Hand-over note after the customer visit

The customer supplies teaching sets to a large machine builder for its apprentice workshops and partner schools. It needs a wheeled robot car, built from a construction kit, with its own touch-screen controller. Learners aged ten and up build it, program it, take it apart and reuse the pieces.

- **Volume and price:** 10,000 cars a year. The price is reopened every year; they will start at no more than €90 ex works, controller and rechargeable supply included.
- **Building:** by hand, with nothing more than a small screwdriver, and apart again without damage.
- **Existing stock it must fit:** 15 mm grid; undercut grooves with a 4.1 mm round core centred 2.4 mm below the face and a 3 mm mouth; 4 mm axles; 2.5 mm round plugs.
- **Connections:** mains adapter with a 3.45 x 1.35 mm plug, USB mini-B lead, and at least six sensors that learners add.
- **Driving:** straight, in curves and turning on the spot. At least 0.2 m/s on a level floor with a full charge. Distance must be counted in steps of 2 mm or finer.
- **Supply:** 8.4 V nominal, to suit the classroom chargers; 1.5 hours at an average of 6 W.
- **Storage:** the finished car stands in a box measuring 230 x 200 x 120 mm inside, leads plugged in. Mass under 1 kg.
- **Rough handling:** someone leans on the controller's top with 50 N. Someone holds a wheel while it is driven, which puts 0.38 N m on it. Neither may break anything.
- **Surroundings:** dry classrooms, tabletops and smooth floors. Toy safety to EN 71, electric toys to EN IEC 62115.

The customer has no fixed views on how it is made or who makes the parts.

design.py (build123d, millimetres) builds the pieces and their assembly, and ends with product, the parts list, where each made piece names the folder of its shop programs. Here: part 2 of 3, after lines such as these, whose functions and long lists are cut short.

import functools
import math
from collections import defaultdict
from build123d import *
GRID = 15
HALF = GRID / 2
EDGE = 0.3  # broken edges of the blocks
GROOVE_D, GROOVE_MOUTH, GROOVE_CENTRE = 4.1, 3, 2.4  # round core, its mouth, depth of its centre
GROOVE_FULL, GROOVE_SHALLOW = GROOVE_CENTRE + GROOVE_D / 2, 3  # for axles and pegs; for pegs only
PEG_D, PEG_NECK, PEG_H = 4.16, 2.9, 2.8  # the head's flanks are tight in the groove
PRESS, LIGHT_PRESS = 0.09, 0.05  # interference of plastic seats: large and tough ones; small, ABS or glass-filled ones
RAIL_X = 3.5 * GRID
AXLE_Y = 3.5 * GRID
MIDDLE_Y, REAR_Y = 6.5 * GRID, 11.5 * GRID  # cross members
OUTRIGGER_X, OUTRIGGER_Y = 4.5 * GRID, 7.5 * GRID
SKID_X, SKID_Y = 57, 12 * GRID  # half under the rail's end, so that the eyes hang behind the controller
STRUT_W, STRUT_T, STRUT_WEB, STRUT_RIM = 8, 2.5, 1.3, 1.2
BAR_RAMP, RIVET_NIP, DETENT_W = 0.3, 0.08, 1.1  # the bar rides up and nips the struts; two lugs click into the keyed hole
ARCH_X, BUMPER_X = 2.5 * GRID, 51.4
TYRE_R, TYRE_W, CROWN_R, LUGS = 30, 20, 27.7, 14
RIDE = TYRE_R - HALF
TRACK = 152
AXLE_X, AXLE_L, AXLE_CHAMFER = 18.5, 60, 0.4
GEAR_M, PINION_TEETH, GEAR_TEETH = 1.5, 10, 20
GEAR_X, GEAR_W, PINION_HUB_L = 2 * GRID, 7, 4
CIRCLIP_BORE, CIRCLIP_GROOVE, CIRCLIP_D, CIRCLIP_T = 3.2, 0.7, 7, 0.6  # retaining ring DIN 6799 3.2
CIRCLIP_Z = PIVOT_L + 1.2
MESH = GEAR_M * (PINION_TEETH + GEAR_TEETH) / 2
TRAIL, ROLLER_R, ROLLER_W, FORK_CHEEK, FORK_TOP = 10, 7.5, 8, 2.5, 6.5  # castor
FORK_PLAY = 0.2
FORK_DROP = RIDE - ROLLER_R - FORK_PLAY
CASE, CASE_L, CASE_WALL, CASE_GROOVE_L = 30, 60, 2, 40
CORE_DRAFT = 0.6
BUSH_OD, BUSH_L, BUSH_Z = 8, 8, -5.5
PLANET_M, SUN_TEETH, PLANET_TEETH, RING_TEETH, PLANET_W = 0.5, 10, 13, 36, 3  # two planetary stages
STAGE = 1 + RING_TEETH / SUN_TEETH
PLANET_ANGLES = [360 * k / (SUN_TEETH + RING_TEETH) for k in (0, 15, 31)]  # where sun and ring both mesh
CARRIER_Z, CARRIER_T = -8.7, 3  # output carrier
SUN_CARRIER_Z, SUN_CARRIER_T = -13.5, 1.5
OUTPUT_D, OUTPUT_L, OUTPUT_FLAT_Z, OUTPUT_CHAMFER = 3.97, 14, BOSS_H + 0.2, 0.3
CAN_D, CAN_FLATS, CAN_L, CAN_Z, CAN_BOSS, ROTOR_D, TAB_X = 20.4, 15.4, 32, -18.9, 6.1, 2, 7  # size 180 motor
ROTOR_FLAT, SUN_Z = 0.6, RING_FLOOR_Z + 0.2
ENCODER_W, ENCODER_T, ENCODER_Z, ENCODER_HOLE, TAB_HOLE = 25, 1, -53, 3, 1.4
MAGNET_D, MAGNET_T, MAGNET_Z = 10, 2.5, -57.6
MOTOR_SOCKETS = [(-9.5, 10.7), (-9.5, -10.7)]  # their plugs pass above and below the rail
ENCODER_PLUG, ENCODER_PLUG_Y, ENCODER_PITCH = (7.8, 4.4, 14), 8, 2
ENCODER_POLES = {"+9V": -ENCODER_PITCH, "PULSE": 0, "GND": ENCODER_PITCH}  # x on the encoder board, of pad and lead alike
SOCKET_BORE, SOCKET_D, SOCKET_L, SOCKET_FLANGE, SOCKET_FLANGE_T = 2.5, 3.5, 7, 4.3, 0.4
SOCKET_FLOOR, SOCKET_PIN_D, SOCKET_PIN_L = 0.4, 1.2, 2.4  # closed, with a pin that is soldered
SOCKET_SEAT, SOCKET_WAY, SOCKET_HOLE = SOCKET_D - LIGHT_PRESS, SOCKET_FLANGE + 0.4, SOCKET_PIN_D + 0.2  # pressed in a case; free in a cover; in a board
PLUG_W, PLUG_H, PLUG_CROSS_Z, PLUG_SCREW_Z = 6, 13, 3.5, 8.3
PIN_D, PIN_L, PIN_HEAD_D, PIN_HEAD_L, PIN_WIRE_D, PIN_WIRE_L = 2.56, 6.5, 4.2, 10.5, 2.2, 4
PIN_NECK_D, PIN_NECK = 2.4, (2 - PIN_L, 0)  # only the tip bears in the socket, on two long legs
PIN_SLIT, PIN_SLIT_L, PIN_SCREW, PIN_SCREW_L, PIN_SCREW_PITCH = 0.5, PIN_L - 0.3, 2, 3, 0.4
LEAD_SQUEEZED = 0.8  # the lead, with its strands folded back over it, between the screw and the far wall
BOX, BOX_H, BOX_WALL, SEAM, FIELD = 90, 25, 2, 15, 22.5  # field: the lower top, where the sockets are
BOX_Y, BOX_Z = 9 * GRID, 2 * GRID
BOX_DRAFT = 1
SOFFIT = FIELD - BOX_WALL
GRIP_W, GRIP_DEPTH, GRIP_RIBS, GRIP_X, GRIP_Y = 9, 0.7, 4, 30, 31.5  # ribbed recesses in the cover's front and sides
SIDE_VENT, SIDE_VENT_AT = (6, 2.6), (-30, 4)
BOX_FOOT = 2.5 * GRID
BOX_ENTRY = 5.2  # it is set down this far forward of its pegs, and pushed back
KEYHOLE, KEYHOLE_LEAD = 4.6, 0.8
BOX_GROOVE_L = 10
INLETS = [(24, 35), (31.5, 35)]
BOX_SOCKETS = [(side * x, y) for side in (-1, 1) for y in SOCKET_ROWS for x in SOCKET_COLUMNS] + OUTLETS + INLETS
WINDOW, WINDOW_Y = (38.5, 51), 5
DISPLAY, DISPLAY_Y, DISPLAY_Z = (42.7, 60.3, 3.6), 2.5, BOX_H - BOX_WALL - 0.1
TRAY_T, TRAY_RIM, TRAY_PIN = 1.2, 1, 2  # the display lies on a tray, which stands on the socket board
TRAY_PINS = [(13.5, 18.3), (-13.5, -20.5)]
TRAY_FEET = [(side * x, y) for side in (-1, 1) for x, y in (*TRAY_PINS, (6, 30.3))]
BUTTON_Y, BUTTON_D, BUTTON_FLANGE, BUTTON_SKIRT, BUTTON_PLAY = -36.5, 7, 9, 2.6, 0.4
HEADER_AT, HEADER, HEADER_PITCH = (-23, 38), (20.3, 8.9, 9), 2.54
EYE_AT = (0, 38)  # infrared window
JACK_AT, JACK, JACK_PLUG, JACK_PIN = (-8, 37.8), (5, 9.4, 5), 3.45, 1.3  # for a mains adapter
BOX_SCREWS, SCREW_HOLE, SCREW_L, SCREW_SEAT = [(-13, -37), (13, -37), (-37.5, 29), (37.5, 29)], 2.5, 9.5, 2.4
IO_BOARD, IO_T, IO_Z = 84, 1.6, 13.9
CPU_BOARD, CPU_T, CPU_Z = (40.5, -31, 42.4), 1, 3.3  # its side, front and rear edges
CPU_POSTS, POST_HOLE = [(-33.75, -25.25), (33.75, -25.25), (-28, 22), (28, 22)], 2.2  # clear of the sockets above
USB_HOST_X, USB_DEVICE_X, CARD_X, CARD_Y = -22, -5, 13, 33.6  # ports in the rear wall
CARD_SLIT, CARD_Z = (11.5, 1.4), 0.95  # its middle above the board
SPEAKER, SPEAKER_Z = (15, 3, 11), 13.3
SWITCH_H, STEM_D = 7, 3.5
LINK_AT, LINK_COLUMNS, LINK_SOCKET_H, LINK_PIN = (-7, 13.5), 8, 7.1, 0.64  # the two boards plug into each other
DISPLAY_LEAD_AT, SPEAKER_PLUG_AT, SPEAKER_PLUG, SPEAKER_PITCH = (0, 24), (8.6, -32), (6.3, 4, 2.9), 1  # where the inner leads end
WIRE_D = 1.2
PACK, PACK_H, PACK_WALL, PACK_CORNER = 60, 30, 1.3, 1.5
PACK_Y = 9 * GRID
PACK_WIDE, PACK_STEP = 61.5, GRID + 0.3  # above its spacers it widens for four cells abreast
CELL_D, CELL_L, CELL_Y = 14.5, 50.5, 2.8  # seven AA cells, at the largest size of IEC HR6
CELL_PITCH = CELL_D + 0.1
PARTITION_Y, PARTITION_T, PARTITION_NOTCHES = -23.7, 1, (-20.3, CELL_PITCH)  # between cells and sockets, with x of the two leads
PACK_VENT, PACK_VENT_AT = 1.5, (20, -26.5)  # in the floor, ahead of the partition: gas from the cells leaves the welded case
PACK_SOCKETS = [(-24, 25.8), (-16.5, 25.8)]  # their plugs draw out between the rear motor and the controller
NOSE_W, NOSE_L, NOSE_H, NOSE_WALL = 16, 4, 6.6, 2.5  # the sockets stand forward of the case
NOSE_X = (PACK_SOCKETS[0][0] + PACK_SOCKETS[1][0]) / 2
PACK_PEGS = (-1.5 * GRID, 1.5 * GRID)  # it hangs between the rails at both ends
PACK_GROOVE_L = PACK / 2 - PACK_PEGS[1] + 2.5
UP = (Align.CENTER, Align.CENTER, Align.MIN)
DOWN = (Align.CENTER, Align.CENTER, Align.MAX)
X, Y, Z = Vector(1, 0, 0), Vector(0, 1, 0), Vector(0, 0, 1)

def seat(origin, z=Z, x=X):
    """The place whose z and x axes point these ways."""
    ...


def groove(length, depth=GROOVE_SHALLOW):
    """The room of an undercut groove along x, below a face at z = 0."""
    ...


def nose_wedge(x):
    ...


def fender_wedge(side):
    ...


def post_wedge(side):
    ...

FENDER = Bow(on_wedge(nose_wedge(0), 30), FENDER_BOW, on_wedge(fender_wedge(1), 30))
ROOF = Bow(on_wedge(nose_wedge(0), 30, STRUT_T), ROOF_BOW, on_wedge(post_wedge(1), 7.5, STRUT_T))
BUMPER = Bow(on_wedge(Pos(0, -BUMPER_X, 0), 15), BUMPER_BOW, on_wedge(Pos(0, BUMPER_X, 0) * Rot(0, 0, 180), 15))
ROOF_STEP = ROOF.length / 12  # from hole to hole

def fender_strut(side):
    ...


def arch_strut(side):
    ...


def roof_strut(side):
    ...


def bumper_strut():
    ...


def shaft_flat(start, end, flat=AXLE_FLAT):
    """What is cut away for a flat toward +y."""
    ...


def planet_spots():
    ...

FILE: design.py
def make_motor_shaft():
    with BuildPart() as shaft:
        with Locations((0, 0, MAGNET_Z)):
            Cylinder(ROTOR_D / 2, SUN_Z + PLANET_W - MAGNET_Z, align=UP)
        chamfer(shaft.edges().filter_by(GeomType.CIRCLE), 0.2)
        add(shaft_flat(SUN_Z, CARRIER_Z, ROTOR_FLAT), mode=Mode.SUBTRACT)
    return shaft.part


def make_ring(outer, bore, height):
    with BuildPart() as ring:
        Cylinder(outer / 2, height, align=UP)
        Cylinder(bore / 2, height, align=UP, mode=Mode.SUBTRACT)
        chamfer(ring.edges().filter_by(GeomType.CIRCLE), 0.2)
    return ring.part


def make_encoder_board():
    """Its parts face the cap, so it is placed upside down, turned about y."""
    with BuildPart() as board:
        with BuildSketch():
            RectangleRounded(ENCODER_W, ENCODER_W, 1)
            Circle(ENCODER_HOLE / 2, mode=Mode.SUBTRACT)
            with Locations(*[(-x, y) for x, y in MOTOR_SOCKETS]):
                Circle(SOCKET_HOLE / 2, mode=Mode.SUBTRACT)
            with Locations((-TAB_X, 0), (TAB_X, 0)):
                Circle(TAB_HOLE / 2, mode=Mode.SUBTRACT)
        extrude(amount=ENCODER_T)
    return board.part


def make_encoder_plug():
    w, d, h = ENCODER_PLUG
    with BuildPart() as plug:
        Box(w, d, h - 1.5, align=UP)
        with Locations((0, 0, h - 1.5)):
            Box(w + 0.4, d, 1.5, align=UP)
        with Locations(*[(x, 0, h) for x in ENCODER_POLES.values()]):
            Box(1.5, 1.5, 4, align=DOWN, mode=Mode.SUBTRACT)
    return plug.part


# ---------------------------------------------------------------- plugs and sockets


def make_socket():
    """Flanged brass socket for 2.5 mm plugs, its mouth at z = 0; no solder can run into its closed bore."""
    with BuildPart() as socket:
        Cylinder(SOCKET_D / 2, SOCKET_L, align=DOWN)
        Cylinder(SOCKET_FLANGE / 2, SOCKET_FLANGE_T, align=DOWN)
        Cylinder(SOCKET_PIN_D / 2, SOCKET_L + SOCKET_PIN_L, align=DOWN)
        chamfer(socket.faces().sort_by(Axis.Z)[0].edges(), 0.2)
        Cylinder(SOCKET_BORE / 2, SOCKET_L - SOCKET_FLOOR, align=DOWN, mode=Mode.SUBTRACT)
        with BuildSketch(Plane.XZ):  # barb
            with Locations((SOCKET_D / 2, -1.5)):
                Polygon((0, 0), (0, 0.6), (-0.15, 0), align=None)
        revolve(axis=Axis.Z, mode=Mode.SUBTRACT)
    return socket.part


def socket_seat():
    with BuildPart() as hole:
        Cylinder(SOCKET_SEAT / 2, NOSE_L, align=DOWN)
        with Locations((0, 0, -SOCKET_FLANGE_T)):
            Cylinder(SOCKET_FLANGE / 2 + 0.05, SOCKET_FLANGE_T, align=UP)
    return hole.part


def plug_side_holes(cross_d, screw_d):
    """The cross hole goes through; the screw's hole ends in the lead's bore, whose far wall is the anvil."""
    with BuildPart() as holes:
        with Locations(seat((0, 0, PLUG_CROSS_Z), X, Y)):
            Cylinder(cross_d / 2, 2 * PLUG_W)
        with Locations(seat((0, 0, PLUG_SCREW_Z), X, Y)):
            Cylinder(screw_d / 2, 2 * PLUG_W, align=UP)
    return holes.part


def make_plug_body():
    """The lead enters at the top; a cross hole takes a second plug."""
    with BuildPart() as body:
        with BuildSketch():
            RectangleRounded(PLUG_W, PLUG_W, 0.5)
        extrude(amount=PLUG_H, taper=0.6)
        chamfer(body.faces().sort_by(Axis.Z)[-1].edges(), 0.3)
        Cylinder((PIN_HEAD_D - PRESS) / 2, PIN_HEAD_L, align=UP, mode=Mode.SUBTRACT)
        Cylinder(0.9, PLUG_H, align=UP, mode=Mode.SUBTRACT)
        add(plug_side_holes(2.7, 2.6), mode=Mode.SUBTRACT)
    return body.part


def pin_profile():
    """Radius and height before the neck is turned, from the tip round to the floor of the hole for the lead."""
    pin, head, hole = PIN_D / 2, PIN_HEAD_D / 2, PIN_WIRE_D / 2
    return [(0, -PIN_L), (pin - 0.4, -PIN_L), (pin, 0.4 - PIN_L), (pin, 0), (head - 0.2, 0.3), (head, 0.5), (head, PIN_HEAD_L - 0.3),
            (head - 0.3, PIN_HEAD_L), (hole, PIN_HEAD_L), (hole, PIN_HEAD_L - PIN_WIRE_L), (0, PIN_HEAD_L - PIN_WIRE_L)]


def make_plug_pin():
    """Slit, so that it springs in its socket; a set screw clamps the lead in its head."""
    with BuildPart() as pin:
        with BuildSketch(Plane.XZ):
            Polygon(*pin_profile(), align=None)
            with Locations((PIN_NECK_D / 2, PIN_NECK[0])):
                Rectangle(1, PIN_NECK[1] - PIN_NECK[0], align=(Align.MIN, Align.MIN), mode=Mode.SUBTRACT)
        revolve(axis=Axis.Z)
        with Locations((0, 0, -PIN_L)):
            Box(PIN_HEAD_D, PIN_SLIT, PIN_SLIT_L, align=UP, mode=Mode.SUBTRACT)
        add(plug_side_holes(SOCKET_BORE, PIN_SCREW), mode=Mode.SUBTRACT)
    return pin.part


def make_plug_screw():
    """Slotted set screw with a flat point, ISO 4766."""
    with BuildPart() as screw:
        Cylinder(PIN_SCREW / 2, PIN_SCREW_L, align=DOWN)
        chamfer(screw.faces().sort_by(Axis.Z)[0].edges(), 0.25)
        Box(PIN_SCREW, 0.4, 0.8, align=DOWN, mode=Mode.SUBTRACT)
    return screw.part


# ---------------------------------------------------------------- controller


def box_wall(half, z, height):
    """A drafted square prism that is widest at the seam, which lies at z; height runs from it, up or down."""
    with BuildPart() as prism:
        with BuildSketch(Plane.XY.offset(z)):
            RectangleRounded(2 * half, 2 * half, 1)
        extrude(amount=height, taper=BOX_DRAFT)
    return prism.part


def box_groove_places():
    """Upright grooves in the lower shell's walls; the rear wall is left for the ports."""
    spots = [(way, k * GRID - BOX_FOOT) for way in (X, -X) for k in range(6)]
    spots += [(-Y, side * u) for side in (-1, 1) for u in (BOX_FOOT, BOX_FOOT - GRID)]
    return [seat(way * BOX / 2 + Vector(abs(way.Y), abs(way.X), 0) * u + Z * BOX_GROOVE_L / 2, way, Z) for way, u in spots]


def box_keyholes():
    """A peg comes up through the wide end, and a funnel leads it forward into the groove."""
    end, flare = PEG_D / 2 + 0.1, (KEYHOLE - GROOVE_D) / 2
    with BuildPart() as hole:
        add(seat((0, 0, 0), -Z, Y) * groove(2 * end, GROOVE_CENTRE))
        with Locations(seat((0, end, GROOVE_CENTRE), Y)):
            funnel = Cone(GROOVE_D / 2, KEYHOLE / 2, KEYHOLE_LEAD, align=UP, mode=Mode.PRIVATE)
        add(split(funnel, Plane.XY.offset(GROOVE_CENTRE), Keep.BOTTOM, mode=Mode.PRIVATE))
        for half, z in ((GROOVE_MOUTH / 2, 0), (GROOVE_D / 2, GROOVE_CENTRE)):
            with BuildSketch(Plane.XY.offset(z)):
                Polygon((-half, -end), (half, -end), (half, end), (half + flare, end + KEYHOLE_LEAD), (-half - flare, end + KEYHOLE_LEAD), (-half, end), align=None)
            extrude(amount=GROOVE_SHALLOW - z)
        with Locations((0, end + KEYHOLE_LEAD, 0)):
            Box(KEYHOLE, KEYHOLE, GROOVE_SHALLOW, align=(Align.CENTER, Align.MIN, Align.MIN))
    with BuildPart() as holes:
        with GridLocations(2 * BOX_FOOT, 2 * BOX_FOOT, 2, 2):
            add(hole.part)
    return holes.part


def speaker_slots():
    """They cross the seam in the front wall."""
    with BuildPart() as slots:
        with BuildSketch(Plane.XZ.offset(BOX / 2 - BOX_WALL - 0.2)):
            for x, height in ((-6.4, 5), (-3.2, 6), (0, 7), (3.2, 6), (6.4, 5)):
                with Locations((x, 18.7 - height / 2)):
                    SlotOverall(height, 1.4, rotation=90)
        extrude(amount=2 * BOX_WALL)
    return slots.part


def box_windows():
    """Openings in the lower shell by the way they face: a vent; host port, device port and card slit."""
    board_top = CPU_Z + CPU_T
    with BuildPart() as vent:
        with Locations((BOX / 2, *SIDE_VENT_AT)):
            Box(6, *SIDE_VENT)
    with BuildPart() as rear:
        with Locations((USB_HOST_X, BOX / 2, board_top + 3.6)):
            Box(15, 6, 7.6)
        with Locations((USB_DEVICE_X, BOX / 2, board_top + 1.9)):
            Box(8.2, 6, 4.2)
            Box(11, 2.2, 8.9)  # the grip of a USB mini-B plug, 10.6 x 8.5, sinks in
        with Locations((CARD_X, BOX / 2, board_top + CARD_Z)):
            Box(CARD_SLIT[0], 6, CARD_SLIT[1])
        with BuildSketch(Plane((CARD_X, BOX / 2 - 1.1, board_top + CARD_Z), x_dir=X, z_dir=Y)):  # a dish guides the card and takes a fingernail
            Rectangle(*CARD_SLIT)
        extrude(amount=1.2, taper=-55)
    return {"+X": vent.part, "+Y": rear.part}


def box_screw_wells():
    with BuildPart() as wells:
        with Locations(*BOX_SCREWS):
            Cone(2.55, 2.35, IO_Z - SCREW_SEAT, align=UP)
    return wells.part


def make_controller_base():
    half, inner = BOX / 2, BOX / 2 - BOX_WALL
    with BuildPart() as base:
        add(box_wall(half, SEAM, -SEAM))
        add(box_wall(inner, SEAM, BOX_WALL - SEAM), mode=Mode.SUBTRACT)
        with BuildSketch(Plane.XY.offset(SEAM)):  # tongues that place the cover
            with Locations((-inner - 0.45, 0), (inner + 0.45, 0)):
                Rectangle(0.9, 60)
            with Locations((0, inner + 0.45)):
                Rectangle(60, 0.9)
        extrude(amount=1.2)
        for place in box_groove_places():  # the wall swells behind each groove
            with BuildSketch(Plane.XY.offset(BOX_WALL)):
                with Locations(Location(tuple((place * Pos(0, 0, -2.7)).position)[:2], 90 * abs(Plane(place).z_dir.X))):
                    Rectangle(6.2, 2.8)
            extrude(amount=BOX_GROOVE_L + 1.2 - BOX_WALL, taper=BOX_DRAFT)
        with Locations(Pos(0, 0, BOX_WALL)):
            with GridLocations(2 * BOX_FOOT, 2 * BOX_FOOT, 2, 2):
                Box(7, 7, GROOVE_SHALLOW - BOX_WALL, align=UP)
            with Locations(*BOX_SCREWS):
                Cone(3.7, 3.5, IO_Z - BOX_WALL, align=UP)
            with Locations(*CPU_POSTS):
                Cylinder(2, CPU_Z - BOX_WALL, align=UP)
                Cone(POST_HOLE / 2 - 0.05, POST_HOLE / 2 - 0.15, CPU_Z + CPU_T + 4 - BOX_WALL, align=UP)
        with BuildSketch(Plane.XY.offset(BOX_WALL)):  # ledges under the loudspeaker
            with Locations((-5, -inner + 1), (5, -inner + 1)):
                Rectangle(1.4, 3.4)
        extrude(amount=SPEAKER_Z - SPEAKER[2] / 2 - BOX_WALL, taper=BOX_DRAFT)
        add([place * groove(BOX_GROOVE_L) for place in box_groove_places()], mode=Mode.SUBTRACT)
        add([box_keyholes(), box_screw_wells(), speaker_slots(), *box_windows().values()], mode=Mode.SUBTRACT)
        with Locations(*BOX_SCREWS):
            Cylinder(SCREW_HOLE / 2, IO_Z, align=UP, mode=Mode.SUBTRACT)
    return base.part


def plateau(inset=0):
    """Plan of the raised middle and rear of the cover."""
    side, front, rear, far = 25 - inset, -31 + inset, 25 + inset, BOX
    return [(-side, front), (side, front), (side, rear), (far, rear), (far, far), (-far, far), (-far, rear), (-side, rear)]


def cover_body(half, inset, field):
    """The cover's outside, or the room in it: a drafted prism whose top steps down from the plateau to the field."""
    with BuildPart() as body:
        for grow, height in ((1.6, field), (0, field + BOX_H - FIELD)):
            with BuildSketch(Plane.XY.offset(height)):
                Polygon(*plateau(inset - grow), align=None)
        loft(ruled=True)
        Box(BOX + 2, BOX + 2, field, align=UP)
        add(box_wall(half, SEAM, BOX_H - SEAM), mode=Mode.INTERSECT)
    return body.part


def cover_room():
    return cover_body(BOX / 2 - BOX_WALL, 2.4, SOFFIT)


def socket_ways():
    """The cover comes down over the soldered sockets, with play and a lead-in."""
    way = SOCKET_WAY / 2
    with BuildPart() as hole:
        with BuildSketch(Plane.XZ):
            Polygon((0, SOFFIT), (way + 0.4, SOFFIT), (way, SOFFIT + 0.6), (way, FIELD), (way - 0.1, BOX_H), (0, BOX_H), align=None)
        revolve(axis=Axis.Z)
    return [Pos(x, y) * hole.part for x, y in BOX_SOCKETS]


def cover_grips():
    spots = [(way * BOX / 2 + Y * side * GRIP_Y, way) for way in (X, -X) for side in (-1, 1)] + [(X * side * GRIP_X - Y * BOX / 2, -Y) for side in (-1, 1)]
    with BuildPart() as grip:
        with BuildSketch(Plane.XY.offset(SEAM + 1.6)):
            Rectangle(2 * GRIP_DEPTH, GRIP_W)
            with Locations((-GRIP_DEPTH, 0)):
                with GridLocations(0, GRIP_W / (GRIP_RIBS + 1), 1, GRIP_RIBS):
                    Rectangle(GRIP_DEPTH, 0.9, mode=Mode.SUBTRACT)
        extrude(amount=BOX_H - SEAM - 1.5, taper=-BOX_DRAFT)
    return [seat(spot, Z, way) * grip.part for spot, way in spots]


def jack_notch():
    """Open to the seam, in the rear wall."""
    with BuildPart() as notch:
        with BuildSketch(Plane.XZ.offset(-BOX / 2)):
            with Locations((JACK_AT[0], SEAM)):
                Trapezoid(JACK[0] + 1.2, JACK[2] + 0.8, 86, align=(Align.CENTER, Align.MIN))
        extrude(amount=BOX_WALL + 0.5, both=True)
    return notch.part


def make_controller_cover():
    half, inner, ceiling = BOX / 2, BOX / 2 - BOX_WALL, BOX_H - BOX_WALL
    with BuildPart() as cover:
        add(cover_body(half, 0, FIELD))
        with BuildSketch(Plane.XY.offset(FIELD)):  # pad round the button
            with Locations((0, -38)):
                Rectangle(17, 13.6)
        extrude(amount=1, taper=10)
        add([cover_room(), speaker_slots(), jack_notch(), *cover_grips()], mode=Mode.SUBTRACT)
        with Locations((0, 0, SEAM)):  # rebates for the tongues
            Box(2 * inner + 2, 60.2, 1.4, align=UP, mode=Mode.SUBTRACT)
            with Locations((0, inner)):
                Box(60.2, 2, 1.4, align=UP, mode=Mode.SUBTRACT)
        with Locations(*[(x, y, SOFFIT) for x, y in INLETS]):
            Cone(3.4, 3.5, ceiling - SOFFIT + 0.1, align=UP)
        for x, y in BOX_SCREWS:
            top = SOFFIT if y < 0 else ceiling
            with Locations((x, y, IO_Z + IO_T)):
                Cone(2.3, 2.5, top + 0.1 - IO_Z - IO_T, align=UP)
                Cone(0.92, 0.8, 6.2, align=UP, mode=Mode.SUBTRACT)
        with BuildSketch(Plane.XY.offset(ceiling)):
            with Locations((0, WINDOW_Y)):
                Rectangle(*WINDOW)
        extrude(amount=BOX_WALL, taper=-25, mode=Mode.SUBTRACT)
        add(socket_ways(), mode=Mode.SUBTRACT)
        with BuildSketch(Plane.XY.offset(SOFFIT)):
            with Locations(HEADER_AT):
                Rectangle(HEADER[0] + 0.5, HEADER[1] + 0.5)
            with Locations(EYE_AT):
                Circle(1.8)
            with Locations((0, BUTTON_Y)):
                Circle(BUTTON_D / 2 + BUTTON_PLAY)
        extrude(amount=BOX_H, mode=Mode.SUBTRACT)
        with Locations((0, BUTTON_Y, SOFFIT)):  # room for the button's flange
            Cylinder(BUTTON_FLANGE / 2 + BUTTON_PLAY, 1, align=UP, mode=Mode.SUBTRACT)
    return cover.part


def make_power_button():
    """Lit cap that sits over the switch's stem, whose top is at z = 0; the cover keeps it in by its flange."""
    bore, side, flange = STEM_D / 2 + 0.1, BUTTON_D / 2, BUTTON_FLANGE / 2
    with BuildPart() as cap:
        with BuildSketch(Plane.XZ):
            Polygon((0, 0), (bore, 0), (bore, EDGE - BUTTON_SKIRT), (bore + EDGE, -BUTTON_SKIRT), (flange, -BUTTON_SKIRT), (flange, 1 - BUTTON_SKIRT),
                    (side, 1 - BUTTON_SKIRT), (side - 0.1, 1), (side - 0.5, 1.4), (0, 1.4), align=None)
        revolve(axis=Axis.Z)
    return cap.part


def make_switch_body():
    with BuildPart() as body:
        Box(6, 6, 3.5, align=UP)
        with Locations((0, 0, 2.2)):
            Cylinder(1.85, 2, align=UP, mode=Mode.SUBTRACT)
        with GridLocations(7, 4.5, 2, 2):
            Box(2, 0.7, 0.3, align=UP)
    return body.part


def make_switch_stem():
    with BuildPart() as stem:
        with Locations((0, 0, SWITCH_H)):
            Cylinder(STEM_D / 2, SWITCH_H - 2.45, align=DOWN)
    return stem.part


def make_io_board():
    """Sockets, supply, motor bridges and microcontroller."""
    with BuildPart() as board:
        with BuildSketch() as outline:
            Rectangle(IO_BOARD, IO_BOARD)
            with Locations((0, -IO_BOARD / 2)):  # room for the loudspeaker
                Rectangle(SPEAKER[0] + 2, 4.4, mode=Mode.SUBTRACT)
            fillet(outline.vertices(), 1)
            with Locations(*BOX_SOCKETS):
                Circle(SOCKET_HOLE / 2, mode=Mode.SUBTRACT)
            with Locations(*BOX_SCREWS):
                Circle(SCREW_HOLE / 2, mode=Mode.SUBTRACT)
            with Locations(*TRAY_PINS):
                Circle(TRAY_PIN / 2, mode=Mode.SUBTRACT)
        extrude(amount=IO_T)
    return board.part


def make_cpu_board():
    """Processor module, radio and ports."""
    side, front, rear = CPU_BOARD
    with BuildPart() as board:
        with BuildSketch() as outline:
            # It narrows between the rear screws
            Polygon((-side, front), (side, front), (side, 24), (side - 8, 24), (side - 8, rear), (8 - side, rear), (8 - side, 24), (-side, 24), align=None)
            fillet(outline.vertices(), 1)
            with Locations(*CPU_POSTS):
                Circle(POST_HOLE / 2, mode=Mode.SUBTRACT)
        extrude(amount=CPU_T)
    return board.part


def make_display():
    with BuildPart() as display:
        Box(*DISPLAY, align=DOWN)
    return display.part


def make_display_tray():
    """Carries the display's whole back, and leads a touch to the socket board; in the controller's coordinates."""
    width, length, thickness = DISPLAY
    top, board = DISPLAY_Z - thickness, IO_Z + IO_T
    front, rear, side = DISPLAY_Y - length / 2 - 0.15, DISPLAY_Y + length / 2, width / 2 + 0.15
    with BuildPart() as tray:
        with Locations((0, front - TRAY_RIM, top - TRAY_T)):
            Box(2 * (side + TRAY_RIM), rear - front + TRAY_RIM, TRAY_T + 1.4, align=(Align.CENTER, Align.MIN, Align.MIN))
            Box(9, 2 * TRAY_RIM, TRAY_T + 1.4, align=UP, mode=Mode.SUBTRACT)  # for the display's tail
        with Locations((0, front, top)):
            Box(2 * side, length, 1.4, align=(Align.CENTER, Align.MIN, Align.MIN), mode=Mode.SUBTRACT)
        with BuildSketch(Plane.XY.offset(top)):  # the rims end short of the inlets
            with Locations((0, rear)):
                Rectangle(2 * width, 8)
        extrude(amount=1.4, mode=Mode.SUBTRACT)
        with Locations(*[(x, y, board) for x, y in TRAY_FEET]):
            Cone(1.4, 1.5, top - TRAY_T - board, align=UP)
        with BuildSketch(Plane.XZ):
            pin = (TRAY_PIN + PRESS) / 2
            Polygon((0, board), (0, IO_Z), (pin - EDGE, IO_Z), (pin, IO_Z + EDGE), (pin, board), align=None)
        peg_pin = revolve(axis=Axis.Z, mode=Mode.PRIVATE)
        with Locations(*TRAY_PINS):
            add(peg_pin)
    return tray.part


def make_link_socket():
    """Lower half of the board-to-board connector."""
    with BuildPart() as socket:
        Box(LINK_COLUMNS * HEADER_PITCH + 0.5, 2 * HEADER_PITCH, LINK_SOCKET_H, align=UP)
        with Locations((0, 0, LINK_SOCKET_H)):
            with GridLocations(HEADER_PITCH, HEADER_PITCH, LINK_COLUMNS, 2):
                Box(LINK_PIN, LINK_PIN, LINK_SOCKET_H - 0.8, align=DOWN, mode=Mode.SUBTRACT)
    return socket.part


def make_link_header():
    """Upper half of the board-to-board connector, hanging from z = 0."""
    bar = IO_Z - CPU_Z - CPU_T - LINK_SOCKET_H
    with BuildPart() as header:
        Box(LINK_COLUMNS * HEADER_PITCH, 2 * HEADER_PITCH, bar, align=DOWN)
        with GridLocations(HEADER_PITCH, HEADER_PITCH, LINK_COLUMNS, 2):
            Box(LINK_PIN, LINK_PIN, bar + 5.8, align=DOWN)
    return header.part


def make_speaker_plug():
    length, _, height = SPEAKER_PLUG
    with BuildPart() as plug:
        Box(*SPEAKER_PLUG, align=UP)
        with Locations(*[(length / 2, side * SPEAKER_PITCH / 2, height / 2) for side in (-1, 1)]):
            Box(4, 0.7, 0.9, mode=Mode.SUBTRACT)
    return plug.part


def make_speaker():
    with BuildPart() as speaker:
        with BuildSketch(Plane.XZ):
            RectangleRounded(SPEAKER[0], SPEAKER[2], 1.5)
        extrude(amount=-SPEAKER[1])
        with BuildSketch(Plane.XZ):
            RectangleRounded(SPEAKER[0] - 2, SPEAKER[2] - 2, 1)
        extrude(amount=-0.5, mode=Mode.SUBTRACT)
    return speaker.part


def make_header():
    """Shrouded 2 x 5 header, 2.54 mm pitch (DIN 41651)."""
    with BuildPart() as header:
        Box(*HEADER, align=UP)
        with Locations((0, 0, 2.5)):
            Box(HEADER[0] - 2.2, HEADER[1] - 2.4, HEADER[2], align=UP, mode=Mode.SUBTRACT)
            with Locations((0, -HEADER[1] / 2)):
                Box(4.5, 3, HEADER[2], align=UP, mode=Mode.SUBTRACT)
            with GridLocations(HEADER_PITCH, HEADER_PITCH, 5, 2):
                Box(0.64, 0.64, 6, align=UP)
    return header.part


def make_jack():
    """Socket for a 3.45 x 1.35 mm barrel plug, its mouth toward +y."""
    with BuildPart() as jack:
        Box(*JACK, align=UP)
        with BuildSketch(Plane.XZ.offset(-JACK[1] / 2)):
            with Locations((0, JACK[2] / 2)):
                Circle(JACK_PLUG / 2 + 0.15)
                Circle(JACK_PIN / 2, mode=Mode.SUBTRACT)
        extrude(amount=7.5, mode=Mode.SUBTRACT)
    return jack.part


def make_card_holder():
    """Push-push holder for an 11 x 15 x 1 microSD card, its mouth toward +y."""
    with BuildPart() as holder:
        Box(13.8, 16, 1.7, align=UP)
        with Locations((0, 1.5, CARD_Z)):
            Box(11.2, 13, 1.1, mode=Mode.SUBTRACT)
    return holder.part


def make_box_screw():
    with BuildPart() as screw:
        with BuildSketch(Plane.XZ):
            Polygon((0, -SCREW_L), (0.2, -SCREW_L), (1.1, 1.75 - SCREW_L), (1.1, 0), (2.1, 0), (2.1, 1.05), (1.4, 1.8), (0, 1.8), align=None)
        revolve(axis=Axis.Z)
        with Locations((0, 0, 1.8)):
            for angle in (0, 90):
                Box(2.2, 0.5, 1, rotation=(0, 0, angle), align=DOWN, mode=Mode.SUBTRACT)
    return screw.part


# ---------------------------------------------------------------- accumulator


def pack_outline(inset=0, width=PACK):
    with BuildSketch() as outline:
        square = Rectangle(width - 2 * inset, PACK - 2 * inset)
        chamfer(square.vertices(), PACK_CORNER - inset * 0.6)
    return outline.sketch


def nose_outline(side=0, front=0):
    with BuildSketch() as outline:
        with Locations((NOSE_X, -PACK / 2 - NOSE_L + front)):
            Rectangle(NOSE_W - 2 * side, NOSE_L - front + 2 * PACK_WALL, align=(Align.CENTER, Align.MIN))
    return outline.sketch


def pack_body(wall=0):
    """The case's outside, or the room within that wall: a square prism, its wider top and the nose."""
    top = PACK_H - PACK_WALL
    levels = ((pack_outline(wall), 0), (pack_outline(wall, PACK_WIDE), PACK_STEP), (nose_outline(wall, wall and NOSE_WALL), top - NOSE_H))
    with BuildPart() as body:
        for outline, floor in levels:
            with BuildSketch(Plane.XY.offset(top)):
                add(outline)
            extrude(amount=floor + wall - top, taper=CORE_DRAFT)
    return body.part


def pack_grooves(end):
    """Open at that end of the case; each stops just behind its peg."""
    return [seat((side * PACK / 2, end * (PACK - PACK_GROOVE_L) / 2, HALF), X * side, Y) * groove(PACK_GROOVE_L) for side in (-1, 1)]


def pack_socket_places():
    return [seat((x, -PACK / 2 - NOSE_L, z), -Y) for x, z in PACK_SOCKETS]


def pack_room():
    """The wall swells behind the grooves. A partition stops the cells, and keeps the sockets from them."""
    top, inner = PACK_H - PACK_WALL, PACK / 2 - PACK_WALL
    with BuildPart() as room:
        add(pack_body(PACK_WALL))
        with BuildSketch(Plane.XY.offset(HALF + 3.2)):
            with GridLocations(2 * inner, PACK, 2, 2):
                Rectangle(5.4, 2 * (PACK_GROOVE_L + PACK_WALL))
        extrude(amount=-GRID, taper=-CORE_DRAFT, mode=Mode.SUBTRACT)
        with BuildSketch(Plane.XY.offset(top)):
            with Locations((0, PARTITION_Y)):
                Rectangle(PACK_WIDE, PARTITION_T)
        extrude(amount=-top, taper=-CORE_DRAFT, mode=Mode.SUBTRACT)
        with Locations(*[(x, PARTITION_Y, top) for x in PARTITION_NOTCHES]):
            Box(1.6, 2 * PARTITION_T, 2.8, align=DOWN)
    return room.part


def make_pack_case():
    with BuildPart() as case:
        add(pack_body())
        add([pack_room(), *pack_grooves(-1), *pack_grooves(1), *(place * socket_seat() for place in pack_socket_places())], mode=Mode.SUBTRACT)
        with Locations(PACK_VENT_AT):
            Cylinder(PACK_VENT / 2, PACK_WALL, align=UP, mode=Mode.SUBTRACT)
    return case.part


def make_pack_lid():
    with BuildPart() as lid:
        with BuildSketch():
            add([pack_outline(width=PACK_WIDE), nose_outline()])
        extrude(amount=PACK_WALL)
        chamfer(lid.faces().sort_by(Axis.Z)[-1].edges(), EDGE)
        with BuildSketch():  # tongues that place it for welding
            with Locations(*[(side * (PACK_WIDE / 2 - PACK_WALL - 0.6), 0) for side in (-1, 1)]):
                Rectangle(1, 40)
            with Locations((10, -PACK / 2 + PACK_WALL + 0.6)):
                Rectangle(30, 1)
        extrude(amount=-0.9)
    return lid.part


def make_cell_pack():
    """Three cells under four, joined in series by welded tabs, with the fuse in the last; in the case's coordinates."""
    low = PACK_WALL + CELL_D / 2
    cells = [((k - 3) * CELL_PITCH / 2, low + (k + 1) % 2 * CELL_D * 0.875) for k in range(7)]
    with BuildPart() as pack:
        with BuildSketch(Plane.XZ.offset(-CELL_Y)):
            with Locations(*cells):
                Circle(CELL_D / 2)
        extrude(amount=CELL_L / 2, both=True)
        for k, (a, b) in enumerate(zip(cells, cells[1:])):
            way = 1 if k % 2 else -1
            with BuildSketch(Plane.XZ.offset(-CELL_Y + way * CELL_L / 2)):
                SlotCenterPoint(tuple((p + q) / 2 for p, q in zip(a, b)), b, 5)
            extrude(amount=way * 0.3)
    return pack.part


# ---------------------------------------------------------------- putting it together

places, joins, order, joints, couples, drives, cables = defaultdict(list), [], [], [], [], [], []
bodies = defaultdict(list, frame=[])
where = {}


def put(name, place, body="frame"):
    """Adds a copy, in the frame's coordinates, and gives its name."""
    places[name].append(Pos(0, 0, RIDE) * place)
    copy = f"{name}-{len(places[name])}"
    where[copy] = place
    if body != "frame":
        bodies[body].append(copy)
    return copy


def point(v):
    return [round(c, 4) + 0.0 for c in Vector(v) + Z * RIDE]


def heading(v):
    return [round(c, 5) + 0.0 for c in Vector(v).normalized()]


def step(copies, way=None, travel=20, **more):
    copies = [copies] if isinstance(copies, str) else list(copies)
    return {"put": copies, **({} if way is None else {"from": heading(way), "travel": travel}), **more}


def group(name, *steps):
    order.append({"group": name, "steps": list(steps)})
    return "@" + name


def join(a, b, how="press"):
    # Pegs and connectors are slid into their grooves by hand, stay by friction and come apart again
    joins.append([a, b, how])


def hinge(name, on, moves, at, axis=X):
    joints.append({"name": name, "type": "hinge", "on": on, "moves": moves, "at": point(at), "axis": heading(axis)})


class Block:
    """A block with its peg, from its foot toward way; its end groove runs along across."""

    def __init__(self, foot, way, across, length=2 * GRID):
        place = seat(foot, way, across)
        self.name, self.peg = put(f"Block {length}", place), put("Block peg", place * Pos(0, 0, length) * Rot(0, 0, 45))
        join(self.peg, self.name)
        self.group = group(self.name.lower(), step(self.name), step(self.peg, way, 10))


def connect(a, b, middle, normal, along, length=GRID):
    """A connector between the grooves of two copies."""
    strip = put(f"Connector {length}", seat(middle, normal, along))
    join(strip, a)
    join(strip, b)
    return strip


class Plug:
    """A plug in a socket, or in the cross hole of another plug's pin."""

    def __init__(self, colour, place, socket):
        body, self.pin = put(f"{colour} plug body", place), put("Plug pin", place)
        screw = put("Plug screw", place * seat((LEAD_SQUEEZED - PIN_WIRE_D / 2 + PIN_SCREW_L, 0, PLUG_SCREW_Z), X, Y))
        join(self.pin, body)
        join(self.pin, socket)  # it springs in its socket and is pulled out by hand
        ways = Plane(place)
        unit = group(self.pin.lower(), step(body), step(self.pin, -ways.z_dir, 12), step(screw, ways.x_dir, 5))
        self.step = step(unit, ways.z_dir, PIN_L + 1)
        self.tail = [(place * Pos(0, 0, z)).position for z in (PIN_HEAD_L, PLUG_H + 0.3)]


SIDES = {1: "left", -1: "right"}


def gearmotor(side):
    """The left wheel's motor lies ahead of the axle, the right wheel's behind it."""
    name, out = SIDES[side], X * side
    case_at = seat((side * CASE_L / 2, AXLE_Y - side * MESH, HALF), out, Y * side)
    rotor, first, second = f"{name} rotor", f"{name} first carrier", f"{name} output"

    def at(z, spot=Pos()):
        return case_at * Pos(0, 0, z) * spot

    case, cap, ring, can = (put(piece, case_at) for piece in ("Motor case", "Motor cap", "Ring gear", "Motor"))
    bush = put("Output bush", at(BUSH_Z))
    board_at = at(ENCODER_Z + ENCODER_T, Rot(0, 180, 0))
    board = put("Encoder board", board_at)
    connector = put("Encoder plug", board_at * Pos(0, ENCODER_PLUG_Y, ENCODER_T))
    sockets = [put("Socket", at(-CASE_L, Pos(x, y) * Rot(0, 180, 0))) for x, y in MOTOR_SOCKETS]
    shaft, magnet = put("Motor shaft", case_at, rotor), put("Encoder magnet", at(MAGNET_Z), rotor)
    sun = put("Motor pinion", at(SUN_Z), rotor)
    sun_carrier = put("Sun carrier", at(SUN_CARRIER_Z), first)
    carrier, output = put("Output carrier", at(CARRIER_Z), second), put("Output shaft", case_at, second)
    pinion = put("Drive pinion", at(OUTPUT_FLAT_Z), second)
    for body, z in ((rotor, CAN_Z), (first, SUN_CARRIER_Z + SUN_CARRIER_T), (second, BUSH_Z + BUSH_L / 2)):
        hinge(body, "frame", body, at(z).position)
    stages = []
    for body, z, driver, driver_body in ((first, SUN_CARRIER_Z, sun, rotor), (second, CARRIER_Z, sun_carrier, first)):
        planets = []
        for k, (spot, angle) in enumerate(zip(planet_spots(), PLANET_ANGLES), 1):
            planet_body, place = f"{body} planet {k}", at(z - PLANET_W - 0.1, spot * Rot(0, 0, angle * SUN_TEETH / PLANET_TEETH))
            planets.append(put("Planet", place, planet_body))
            hinge(planet_body, body, planet_body, place.position)
            couples.append({"follows": planet_body, "drive": body, "ratio": -RING_TEETH / PLANET_TEETH, "between": [planets[-1], ring], "planet": True})
        couples.append({"follows": driver_body, "drive": body, "ratio": STAGE, "between": [driver, planets[0]], "planet": True})
        stages.append(planets)
    for a, b in ((sun, shaft), (magnet, shaft), (carrier, output), (pinion, output), (bush, case), (can, ring)):
        join(a, b)
    for copy in (can, connector, *sockets):
        join(copy, board, "solder")
    join(cap, case, "snap")
    encoder = group(f"{name} encoder", step(board), step(connector, -out, 5), step(sockets, -out, 5))
    drive = group(f"{name} output shaft", step(carrier), step(output, out, 10))
    works = group(f"{name} motor works", step([can, shaft]), step(sun, out, 9), step(ring, out, 15), step(encoder, -out, 7), step(magnet, -out, 4))
    # The pinion is pressed on while the case is still empty, and a mandrel backs the shaft's shoulder through its open end
    unit = group(f"{name} gearmotor", step(case), step(bush, -out, CASE_L + HALF), step(drive, -out, CASE_L + GRID), step(pinion, out, GRID),
                 *(step(copies, -out, CASE_L) for copies in (stages[1], sun_carrier, stages[0], works)), step(cap, -out, 18))
    plugs = [Plug(colour, where[socket] * Rot(0, 0, 90), socket) for colour, socket in zip(("Green", "Red")[::side], sockets)]
    return {"unit": unit, "case": case, "pinion": pinion, "by": [can, shaft], "plugs": plugs, "connector": where[connector]}

def rail(side):
    """A side rail with all that hangs on it."""
    name, out, x = SIDES[side], X * side, side * RAIL_X
    outer = x + side * HALF
    nose = Block((x, 3 * GRID, HALF), -Y, X)
    bearing = put("Bearing block", seat((x, 4 * GRID, HALF), -Y, X))
    blocks = [Block((x, y * GRID, HALF), -Y, X) for y in (6, 8, 10, 12)]
    join(bearing, nose.name)
    for block, before in zip(blocks, [bearing, *(b.name for b in blocks)]):
        join(block.peg, before)
    deck = put("Deck plate", seat((x, 3 * GRID, GRID), Z, out))
    join(deck, nose.name)
    join(deck, bearing)
    plates = [put("Side plate", seat((outer, y * GRID, HALF), out, -Y)) for y in (6, 11)]
    tie = connect(blocks[0].name, plates[0], (outer, 6 * GRID - 1.5, HALF), out, Y, 2 * GRID)
    long_tie = connect(blocks[2].name, plates[1], (outer, 9.5 * GRID, HALF), out, Y, 3 * GRID)
    join(tie, blocks[1].name)
    join(long_tie, blocks[3].name)
    outrigger = Block((outer + side * GRID, OUTRIGGER_Y, HALF), -out, Y, GRID)
    wedge = put("Wedge 30", fender_wedge(side))
    post = put("Girder 30", seat((x, REAR_Y, 3 * GRID), -Z, Y if side > 0 else -X))
    top = put("Wedge 7.5", post_wedge(side))
    spacer = put("Spacer block", seat((x, SKID_Y, 0), -Z, X))
    hanger = connect(blocks[3].name, spacer, (x, SKID_Y - HALF, 0), Z, Y, 2 * GRID)
    coupling = put("Coupling piece", Pos(side * SKID_X, SKID_Y, -HALF) * Rot(0, 0, 180))
    for a, b in ((outrigger.peg, blocks[1].name), (wedge, outrigger.name), (post, blocks[3].name), (top, post), (spacer, coupling)):
        join(a, b)
    unit = group(f"{name} rail", step(nose.group), step(bearing, out), *(step(b.group, out) for b in blocks),
                 step(deck, -Y, 50), step(tie, Y, 110), step(plates[0], Y, 110), step(outrigger.group, Y, 80), step(wedge, out),
                 step(long_tie, Y, 65), step(plates[1], Y, 35), step(post, Y), step(top, Y if side > 0 else out),
                 step(hanger, Y, 35), step(spacer, Y, 35), step(coupling, out))
    return {"unit": unit, "nose": nose, "blocks": blocks, "bearing": bearing, "fender wedge": wedge, "post wedge": top}


def supports(blocks, y, way):
    """Two short girders on a cross member; the controller stands on their pegs."""
    steps, girders = [], []
    for side, block in blocks.items():
        girders.append(put("Girder 15", seat((side * BOX_FOOT, y, GRID), Z, way)))
        strip = connect(block.name, girders[-1], (side * BOX_FOOT, y, GRID), Z, X)
        steps += [step(strip, X * side), step(girders[-1], X * side)]
    return steps, girders


def wheel(side, motor):
    name, out = f"{SIDES[side]} wheel", X * side

    def at(x):
        return seat((side * x, AXLE_Y, HALF), out, Y * side)

    axle, ring = put("Axle", at(AXLE_X), name), put("Retaining ring", at(AXLE_X + CIRCLIP_Z + CIRCLIP_GROOVE - CIRCLIP_T), name)
    gear = put("Wheel gear", at(AXLE_X + CIRCLIP_Z + CIRCLIP_GROOVE), name)
    rim, nut = put("Rim", at(TRACK / 2), name), put("Hub nut", at(TRACK / 2), name)
    tyre = put("Tyre", seat((side * TRACK / 2, AXLE_Y, HALF), X, Y), name)
    join(ring, axle, "snap")
    join(rim, axle)  # it slides on, and its jaws grip as the nut is tightened
    join(nut, rim)  # screwed on by its moulded thread until its throat is tight on the jaws
    hinge(name, "frame", name, at(RAIL_X).position)
    couples.append({"follows": f"{SIDES[side]} output", "drive": name, "ratio": -GEAR_TEETH / PINION_TEETH, "between": [motor["pinion"], gear]})
    # At 8.4 V the gearmotor runs free at 159 rpm, the wheel at half of that. Peak is the torque at greatest power; a held wheel takes 0.38 N m.
    drives.append({"joint": name, "by": motor["by"], "rated": 0.1, "peak": 0.2, "speed": 475, "brake": False})
    unit = group(name, step(rim), step(tyre, out, TYRE_W + 2), step(nut, -out, GRID))
    mesh_in = step(gear, path=[[0, 5 * side, 0], [0, 0, 40]])
    covers = []
    for way in (1, -1):  # above and below the mesh; each is set beside the motor case, and pushed in
        cover = put("Gear cover", seat((side * GEAR_X, AXLE_Y - side * GRID, HALF + way * GRID), Z * way, out))
        join(cover, motor["case"])
        covers.append(step(cover, path=[[8 * side, 0, 0], [0, 0, 30 * way]]))
    return [mesh_in, step(axle, out, AXLE_L), step(ring, -Z, GRID), *covers], step(unit, out, 25), tyre


def castor():
    top = Pos(0, REAR_Y, -FORK_PLAY)
    fork, pivot = put("Castor fork", top, "castor"), put("Castor pivot", top * Pos(0, 0, -FORK_TOP), "castor")
    collar = put("Collar", Pos(0, REAR_Y, GRID + 0.1), "castor")
    middle = (top * Pos(0, TRAIL, -FORK_DROP)).position
    pin, roller = put("Roller pin", seat(middle - X * 7, X, Y), "castor"), put("Castor roller", seat(middle, X, Y), "roller")
    for a, b in ((pivot, fork), (pin, fork), (collar, pivot)):
        join(a, b)
    hinge("castor swivel", "frame", "castor", top.position, Z)
    hinge("castor roller", "castor", "roller", middle)
    unit = group("castor", step(fork), step(pivot, Z, 10), step(roller, -Z), step(pin, X))
    return [step(unit, -Z, 25), step(collar, Z, 8)], roller


def accumulator():
    at = Pos(0, PACK_Y, 0)
    case, cells, lid = put("Accumulator case", at), put("Cell pack", at), put("Accumulator lid", at * Pos(0, 0, PACK_H - PACK_WALL))
    sockets = [put("Socket", at * place) for place in pack_socket_places()]
    for socket in sockets:
        join(socket, case)
    join(lid, case, "weld")
    join(cells, case, "glue")
    # Each lead is soldered to its socket's pin outside the case, before the socket is pressed in
    unit = group("accumulator", step(case), step(cells, Z, PACK_H), step(sockets, -Y, 12), step(lid, Z, 5))
    steps, outer = [step(unit)], defaultdict(list)
    for side in SIDES:
        for y in reversed(PACK_PEGS):
            middle = (side * (PACK / 2 + HALF), PACK_Y + y, HALF)
            pair = [put("Spacer block", seat(middle, X * way, Z)) for way in (-side, side)]
            strip = connect(*pair, middle, X, Y)
            join(pair[0], case)
            outer[side].append(pair[1])
            steps += [step(copy, Y * y) for copy in (pair[0], strip, pair[1])]
    plugs = [Plug("Red", where[socket] * Rot(0, 0, 90), socket) for socket in sockets]
    # A gear cover's foot stands ahead of the outer plug, which passes it on the inner plug's line
    plugs[0].step = step(plugs[0].step["put"], path=[[0, -PIN_L - 1, 0], [PACK_SOCKETS[1][0] - PACK_SOCKETS[0][0], 0, 0], [0, -20, 0], [0, 0, 30]])
    return group("accumulator with spacers", *steps), outer, plugs


def controller():
    at = Pos(0, BOX_Y, BOX_Z)
    base, cover = put("Controller base", at), put("Controller cover", at)
    io, cpu = put("Socket board", at * Pos(0, 0, IO_Z)), put("Processor board", at * Pos(0, 0, CPU_Z))
    holder = put("Card holder", at * Pos(CARD_X, CARD_Y, CPU_Z + CPU_T))
    on_io = at * Pos(0, 0, IO_Z + IO_T)
    link_socket, link_header = put("Link socket", at * Pos(*LINK_AT, CPU_Z + CPU_T)), put("Link header", at * Pos(*LINK_AT, IO_Z))
    tray, display = put("Display tray", at), put("Display", at * Pos(0, DISPLAY_Y, DISPLAY_Z))
    speaker_plug = put("Loudspeaker plug", on_io * Pos(*SPEAKER_PLUG_AT))
    speaker = put("Loudspeaker", at * Pos(0, -BOX / 2 + BOX_WALL + 0.11, SPEAKER_Z))
    header, jack = put("Extension header", on_io * Pos(*HEADER_AT)), put("Supply jack", on_io * Pos(*JACK_AT))
    switch = put("Power switch", on_io * Pos(0, BUTTON_Y))
    stem = put("Power switch stem", on_io * Pos(0, BUTTON_Y), "button")
    button = put("Power button", on_io * Pos(0, BUTTON_Y, SWITCH_H), "button")
    joints.append({"name": "power button", "type": "slide", "on": "frame", "moves": "button", "at": point(where[button].position), "axis": [0, 0, -1], "range": [0, 0.25]})
    sockets = {spot: put("Socket", at * Pos(*spot, FIELD)) for spot in BOX_SOCKETS}
    screws = [put("Case screw", at * seat((x, y, IO_Z - SCREW_SEAT), -Z)) for x, y in BOX_SCREWS]
    sleeves = [put("Board sleeve", at * Pos(x, y, CPU_Z + CPU_T)) for x, y in CPU_POSTS]
    for part in (header, jack, switch, link_header, speaker_plug, *sockets.values()):
        join(part, io, "solder")
    for a, b, how in ((holder, cpu, "solder"), (link_socket, cpu, "solder"), (tray, io, "press"), (display, tray, "glue"), (speaker, base, "glue"), (button, stem, "rests")):
        join(a, b, how)
    # All is soldered on the bare boards. The display's tail is latched before the tray goes over it, the loudspeaker is plugged in the open base, and nothing hangs in the cover.
    screen = group("display on its tray", step(tray), step(display, Z, 5))
    board = group("socket board", step(io), step(link_header, -Z, 5), step([header, jack, speaker_plug], Z, 5), step([switch, stem], Z, 5), step(sockets.values(), Z, 5),
                  step(screen, Z, 12), step(button, Z, 5))
    processor = group("processor board", step(cpu), step([holder, link_socket], Z, 5))
    unit = group("controller", step(base), step(processor, Z), step(sleeves, Z, 6), step(speaker, Z), step(board, Z, 15), step(cover, Z, 12), step(screws, -Z, 22))
    return unit, base, sockets


def rivet(piece, place, held_in, how="press"):
    copy, ways = put(piece, place), Plane(place)
    join(copy, held_in, how)  # a quarter turn locks and frees it
    return step(copy, ways.z_dir, 12, turn={"at": point(ways.origin), "axis": heading(ways.z_dir), "angle": 90})


def strut_rivet(piece, distance, lift, x, side, roof):
    """Its lugs lie square across the roof strut's hole; head and bar share the nip."""
    place = ROOF.place(distance, lift - RIVET_NIP / 2, x) * Rot(0, 0, -math.degrees(roof_strut(side).skew))
    return rivet(piece, place, roof, "snap")


def lay(piece, strut, x):
    return put(piece, Pos(strut.origin + X * x))


def cage(noses, bumper_wedges, rails):
    """Struts and rivets, in the order in which they go on."""
    nose_strut = put("Strut 75", ROOF.place(0, -STRUT_T, ARCH_X) * Rot(0, 0, 90))
    steps, arches = [step(nose_strut, Z)], {}
    roof_x = {side: lambda holes, side=side: side * (ARCH_X + (RAIL_X - ARCH_X) * holes / 12) for side in SIDES}
    for side, name in SIDES.items():
        x, name = roof_x[side], name.capitalize()
        roof = lay(f"{name} roof strut", roof_strut(side), x(6))
        arch = lay(f"{name} arch strut", arch_strut(side), x(0))
        fender = lay(f"{name} fender strut", fender_strut(side), side * RAIL_X)
        arches[side] = roof
        steps += [step(roof, Z), rivet("Groove rivet 4", ROOF.place(ROOF.length, 0, x(12)), rails[side]["post wedge"]),
                  step(arch, Z), rivet("Groove rivet 6", ROOF.place(0, STRUT_T, x(0)), noses[side * ARCH_X]),
                  strut_rivet("Strut rivet 6", 8 * ROOF_STEP, STRUT_T, x(8), side, roof),
                  step(fender, Z), rivet("Groove rivet 4", FENDER.place(0, STRUT_T, side * RAIL_X), noses[side * RAIL_X]),
                  rivet("Groove rivet 4", FENDER.place(FENDER.length, STRUT_T, side * OUTRIGGER_X), rails[side]["fender wedge"])]
    steps.append(step(put("Strut 90", ROOF.place(6 * ROOF_STEP, STRUT_T, roof_x[1](6)) * Rot(0, 0, 90)), Z))
    steps += [strut_rivet("Strut rivet 8", 6 * ROOF_STEP, 2 * STRUT_T, roof_x[side](6), side, arches[side]) for side in SIDES]
    ahead = seat((0, 0, HALF), -Y, -Z)
    steps.append(step(put("Bumper strut", ahead * Pos(bumper_strut().origin)), -Y))
    steps += [rivet("Strut stud", ahead * BUMPER.place(distance, STRUT_T), bumper_wedges[side]) for side, distance in ((-1, 0), (1, BUMPER.length))]
    return steps


def build():
    motors = {side: gearmotor(side) for side in SIDES}
    rails = {side: rail(side) for side in SIDES}

    # Front beam: four blocks, pegs outward. In all cross members the pegs lie in level grooves, so that no weight hangs on friction.
    inner = {side: Block((0, HALF, HALF), X * side, Z) for side in SIDES}
    outer = {side: Block((side * 2 * GRID, HALF, HALF), X * side, Y) for side in SIDES}
    middle_tie = connect(inner[1].name, inner[-1].name, (0, HALF, HALF), X, Z)
    for side in SIDES:
        join(inner[side].peg, outer[side].name)
        join(rails[side]["nose"].peg, outer[side].name)
    beam = group("front beam", step(inner[1].group), step(middle_tie, Z), step(inner[-1].group, Z), *(step(b.group, Y) for b in outer.values()))

    # Each gearmotor carries the inner bearing of its wheel's axle, and a cable clip
    clips = {1: (Pos(0, AXLE_Y - GRID, CASE - HALF), X), -1: (seat((5, AXLE_Y + 2 * GRID, CASE - HALF), Z, -Y), -X)}
    drive_units = {}
    for side, motor in motors.items():
        x = side * 1.5 * GRID
        bearing = put("Pivot block", seat((x, AXLE_Y + side * HALF, HALF), -Y * side, X))
        spacer = put("Spacer block", seat((x, AXLE_Y, 1.5 * GRID), -Z, X))
        clip = put("Cable clip", clips[side][0])
        for a, b in ((bearing, motor["case"]), (spacer, bearing), (clip, motor["case"])):
            join(a, b)
        drive_units[side] = group(f"{SIDES[side]} drive", step(motor["unit"]), step(bearing, X * side), step(spacer, Y * side), step(clip, clips[side][1], 45))
    front_tie = connect(inner[1].name, motors[1]["case"], (10, GRID, HALF), Y, X, 2 * GRID)

    # Middle cross member, with the rear gearmotor
    cross = {side: Block((side * GRID, MIDDLE_Y, HALF), X * side, Y) for side in SIDES}
    centre = Block((GRID, MIDDLE_Y, HALF), -X, Y)
    join(centre.peg, cross[-1].name)
    cross_tie = connect(centre.name, cross[1].name, (GRID, MIDDLE_Y, HALF), X, Y)
    rear_tie = connect(centre.name, motors[-1]["case"], (-10, 6 * GRID, HALF), Y, X, 2 * GRID)
    support_steps, front_girders = supports(cross, MIDDLE_Y, -X)
    middle = group("middle member", step(centre.group), step(cross[-1].group, Y), step(cross_tie, Y), step(cross[1].group, Y), *support_steps,
                   step(drive_units[-1], -Y, 10), step(rear_tie, -X, 55))

    # Rear cross member, with the castor's bearing
    ends = {side: Block((side * GRID, REAR_Y, HALF), X * side, Y) for side in SIDES}
    spacers = {side: put("Spacer block", seat((side * GRID, REAR_Y, HALF), -X * side, Z)) for side in SIDES}
    swivel_block = put("Bearing block", seat((0, REAR_Y - HALF, HALF), Y, Z))
    ties = [connect(spacers[side], ends[side].name, (side * GRID, REAR_Y, HALF), X, Y) for side in SIDES]
    support_steps, rear_girders = supports(ends, REAR_Y, X)
    castor_steps, roller = castor()
    rear = group("rear member", step(swivel_block), step(spacers.values(), Y), step(ties, Y), *(step(b.group, Y) for b in ends.values()), *support_steps, *castor_steps)

    pack, pack_spacers, pack_plugs = accumulator()
    box, box_base, sockets = controller()
    for side in SIDES:
        join(spacers[side], swivel_block)
        join(cross[side].peg, rails[side]["blocks"][1].name)
        for spacer, k in zip(pack_spacers[side], (3, 1)):
            join(spacer, rails[side]["blocks"][k].name)
        join(ends[side].peg, rails[side]["blocks"][3].name)
    for girder in front_girders + rear_girders:
        join(girder, box_base)

    # Nose: wedges for the struts, and a plate on each end of the beam
    noses, bumper_wedges, nose_steps = {}, {}, []
    for side in SIDES:
        for x in (side * ARCH_X, side * RAIL_X):
            noses[x] = put("Wedge 30", nose_wedge(x))
            join(noses[x], outer[side].name)
            nose_steps.append(step(noses[x], X * side, 35))
        bumper_wedges[side] = put("Wedge 15", seat((side * BUMPER_X, 0, HALF), -Y, Z * side))
        plate = put("Side plate", seat((side * 4 * GRID, GRID, HALF), X * side, -Y))
        join(bumper_wedges[side], outer[side].name)
        join(outer[side].peg, plate)
        nose_steps += [step(bumper_wedges[side], X * side), step(plate, Y, 30)]

    wheels = {side: wheel(side, motors[side]) for side in SIDES}
    cage_steps = cage(noses, bumper_wedges, rails)
    plugs = [*pack_plugs, *(plug for motor in motors.values() for plug in motor["plugs"]), *wiring(motors, pack_plugs, sockets)]
    order.extend([step(beam), step(drive_units[1], Y, 10), step(front_tie, X, 70), *(step(rails[side]["unit"], X * side, 25) for side in SIDES),
                  *nose_steps, step(middle, Y, 140), *(s for side in SIDES for s in wheels[side][0]),
                  step(pack, Y, 80), step(rear, Y, 25), step(box, path=[[0, -BOX_ENTRY, 0], [0, 0, 30]]),
                  *(plug.step for plug in plugs), *(wheels[side][1] for side in SIDES), *cage_steps])
    return [[f"{SIDES[side]} wheel", wheels[side][2]] for side in SIDES] + [["castor roller", roller]]


def lead(finish, *points, d=WIRE_D):
    """A cable on the frame through these points, each with the direction of the run there."""
    spots = [Vector(p) for p in points]
    runs = [(b - a).normalized() for a, b in zip(spots, spots[1:])]
    ways = [runs[0], *(a + b for a, b in zip(runs, runs[1:])), runs[-1]]
    if finish != FLAT:
        ways[1], ways[-2] = ways[0], ways[-1]
    cables.append({"d": d, "finish": finish, "through": [["frame", point(p), heading(w)] for p, w in zip(spots, ways)]})


def bundle(line, count):
    """The ways of leads that lie side by side, in two layers, along a line."""
    spots, strands = [Vector(p) for p in line], [[] for _ in range(count)]
    for k, spot in enumerate(spots):
        across = (spots[min(k + 1, len(spots) - 1)] - spots[max(k - 1, 0)]).cross(Z).normalized()
        for n, strand in enumerate(strands):
            strand.append(spot + (across * (n - (count - 1) / 2) * 0.55 + Z * (0.5 - n % 2) * 0.9) * (WIRE_D + 0.1))
    return strands
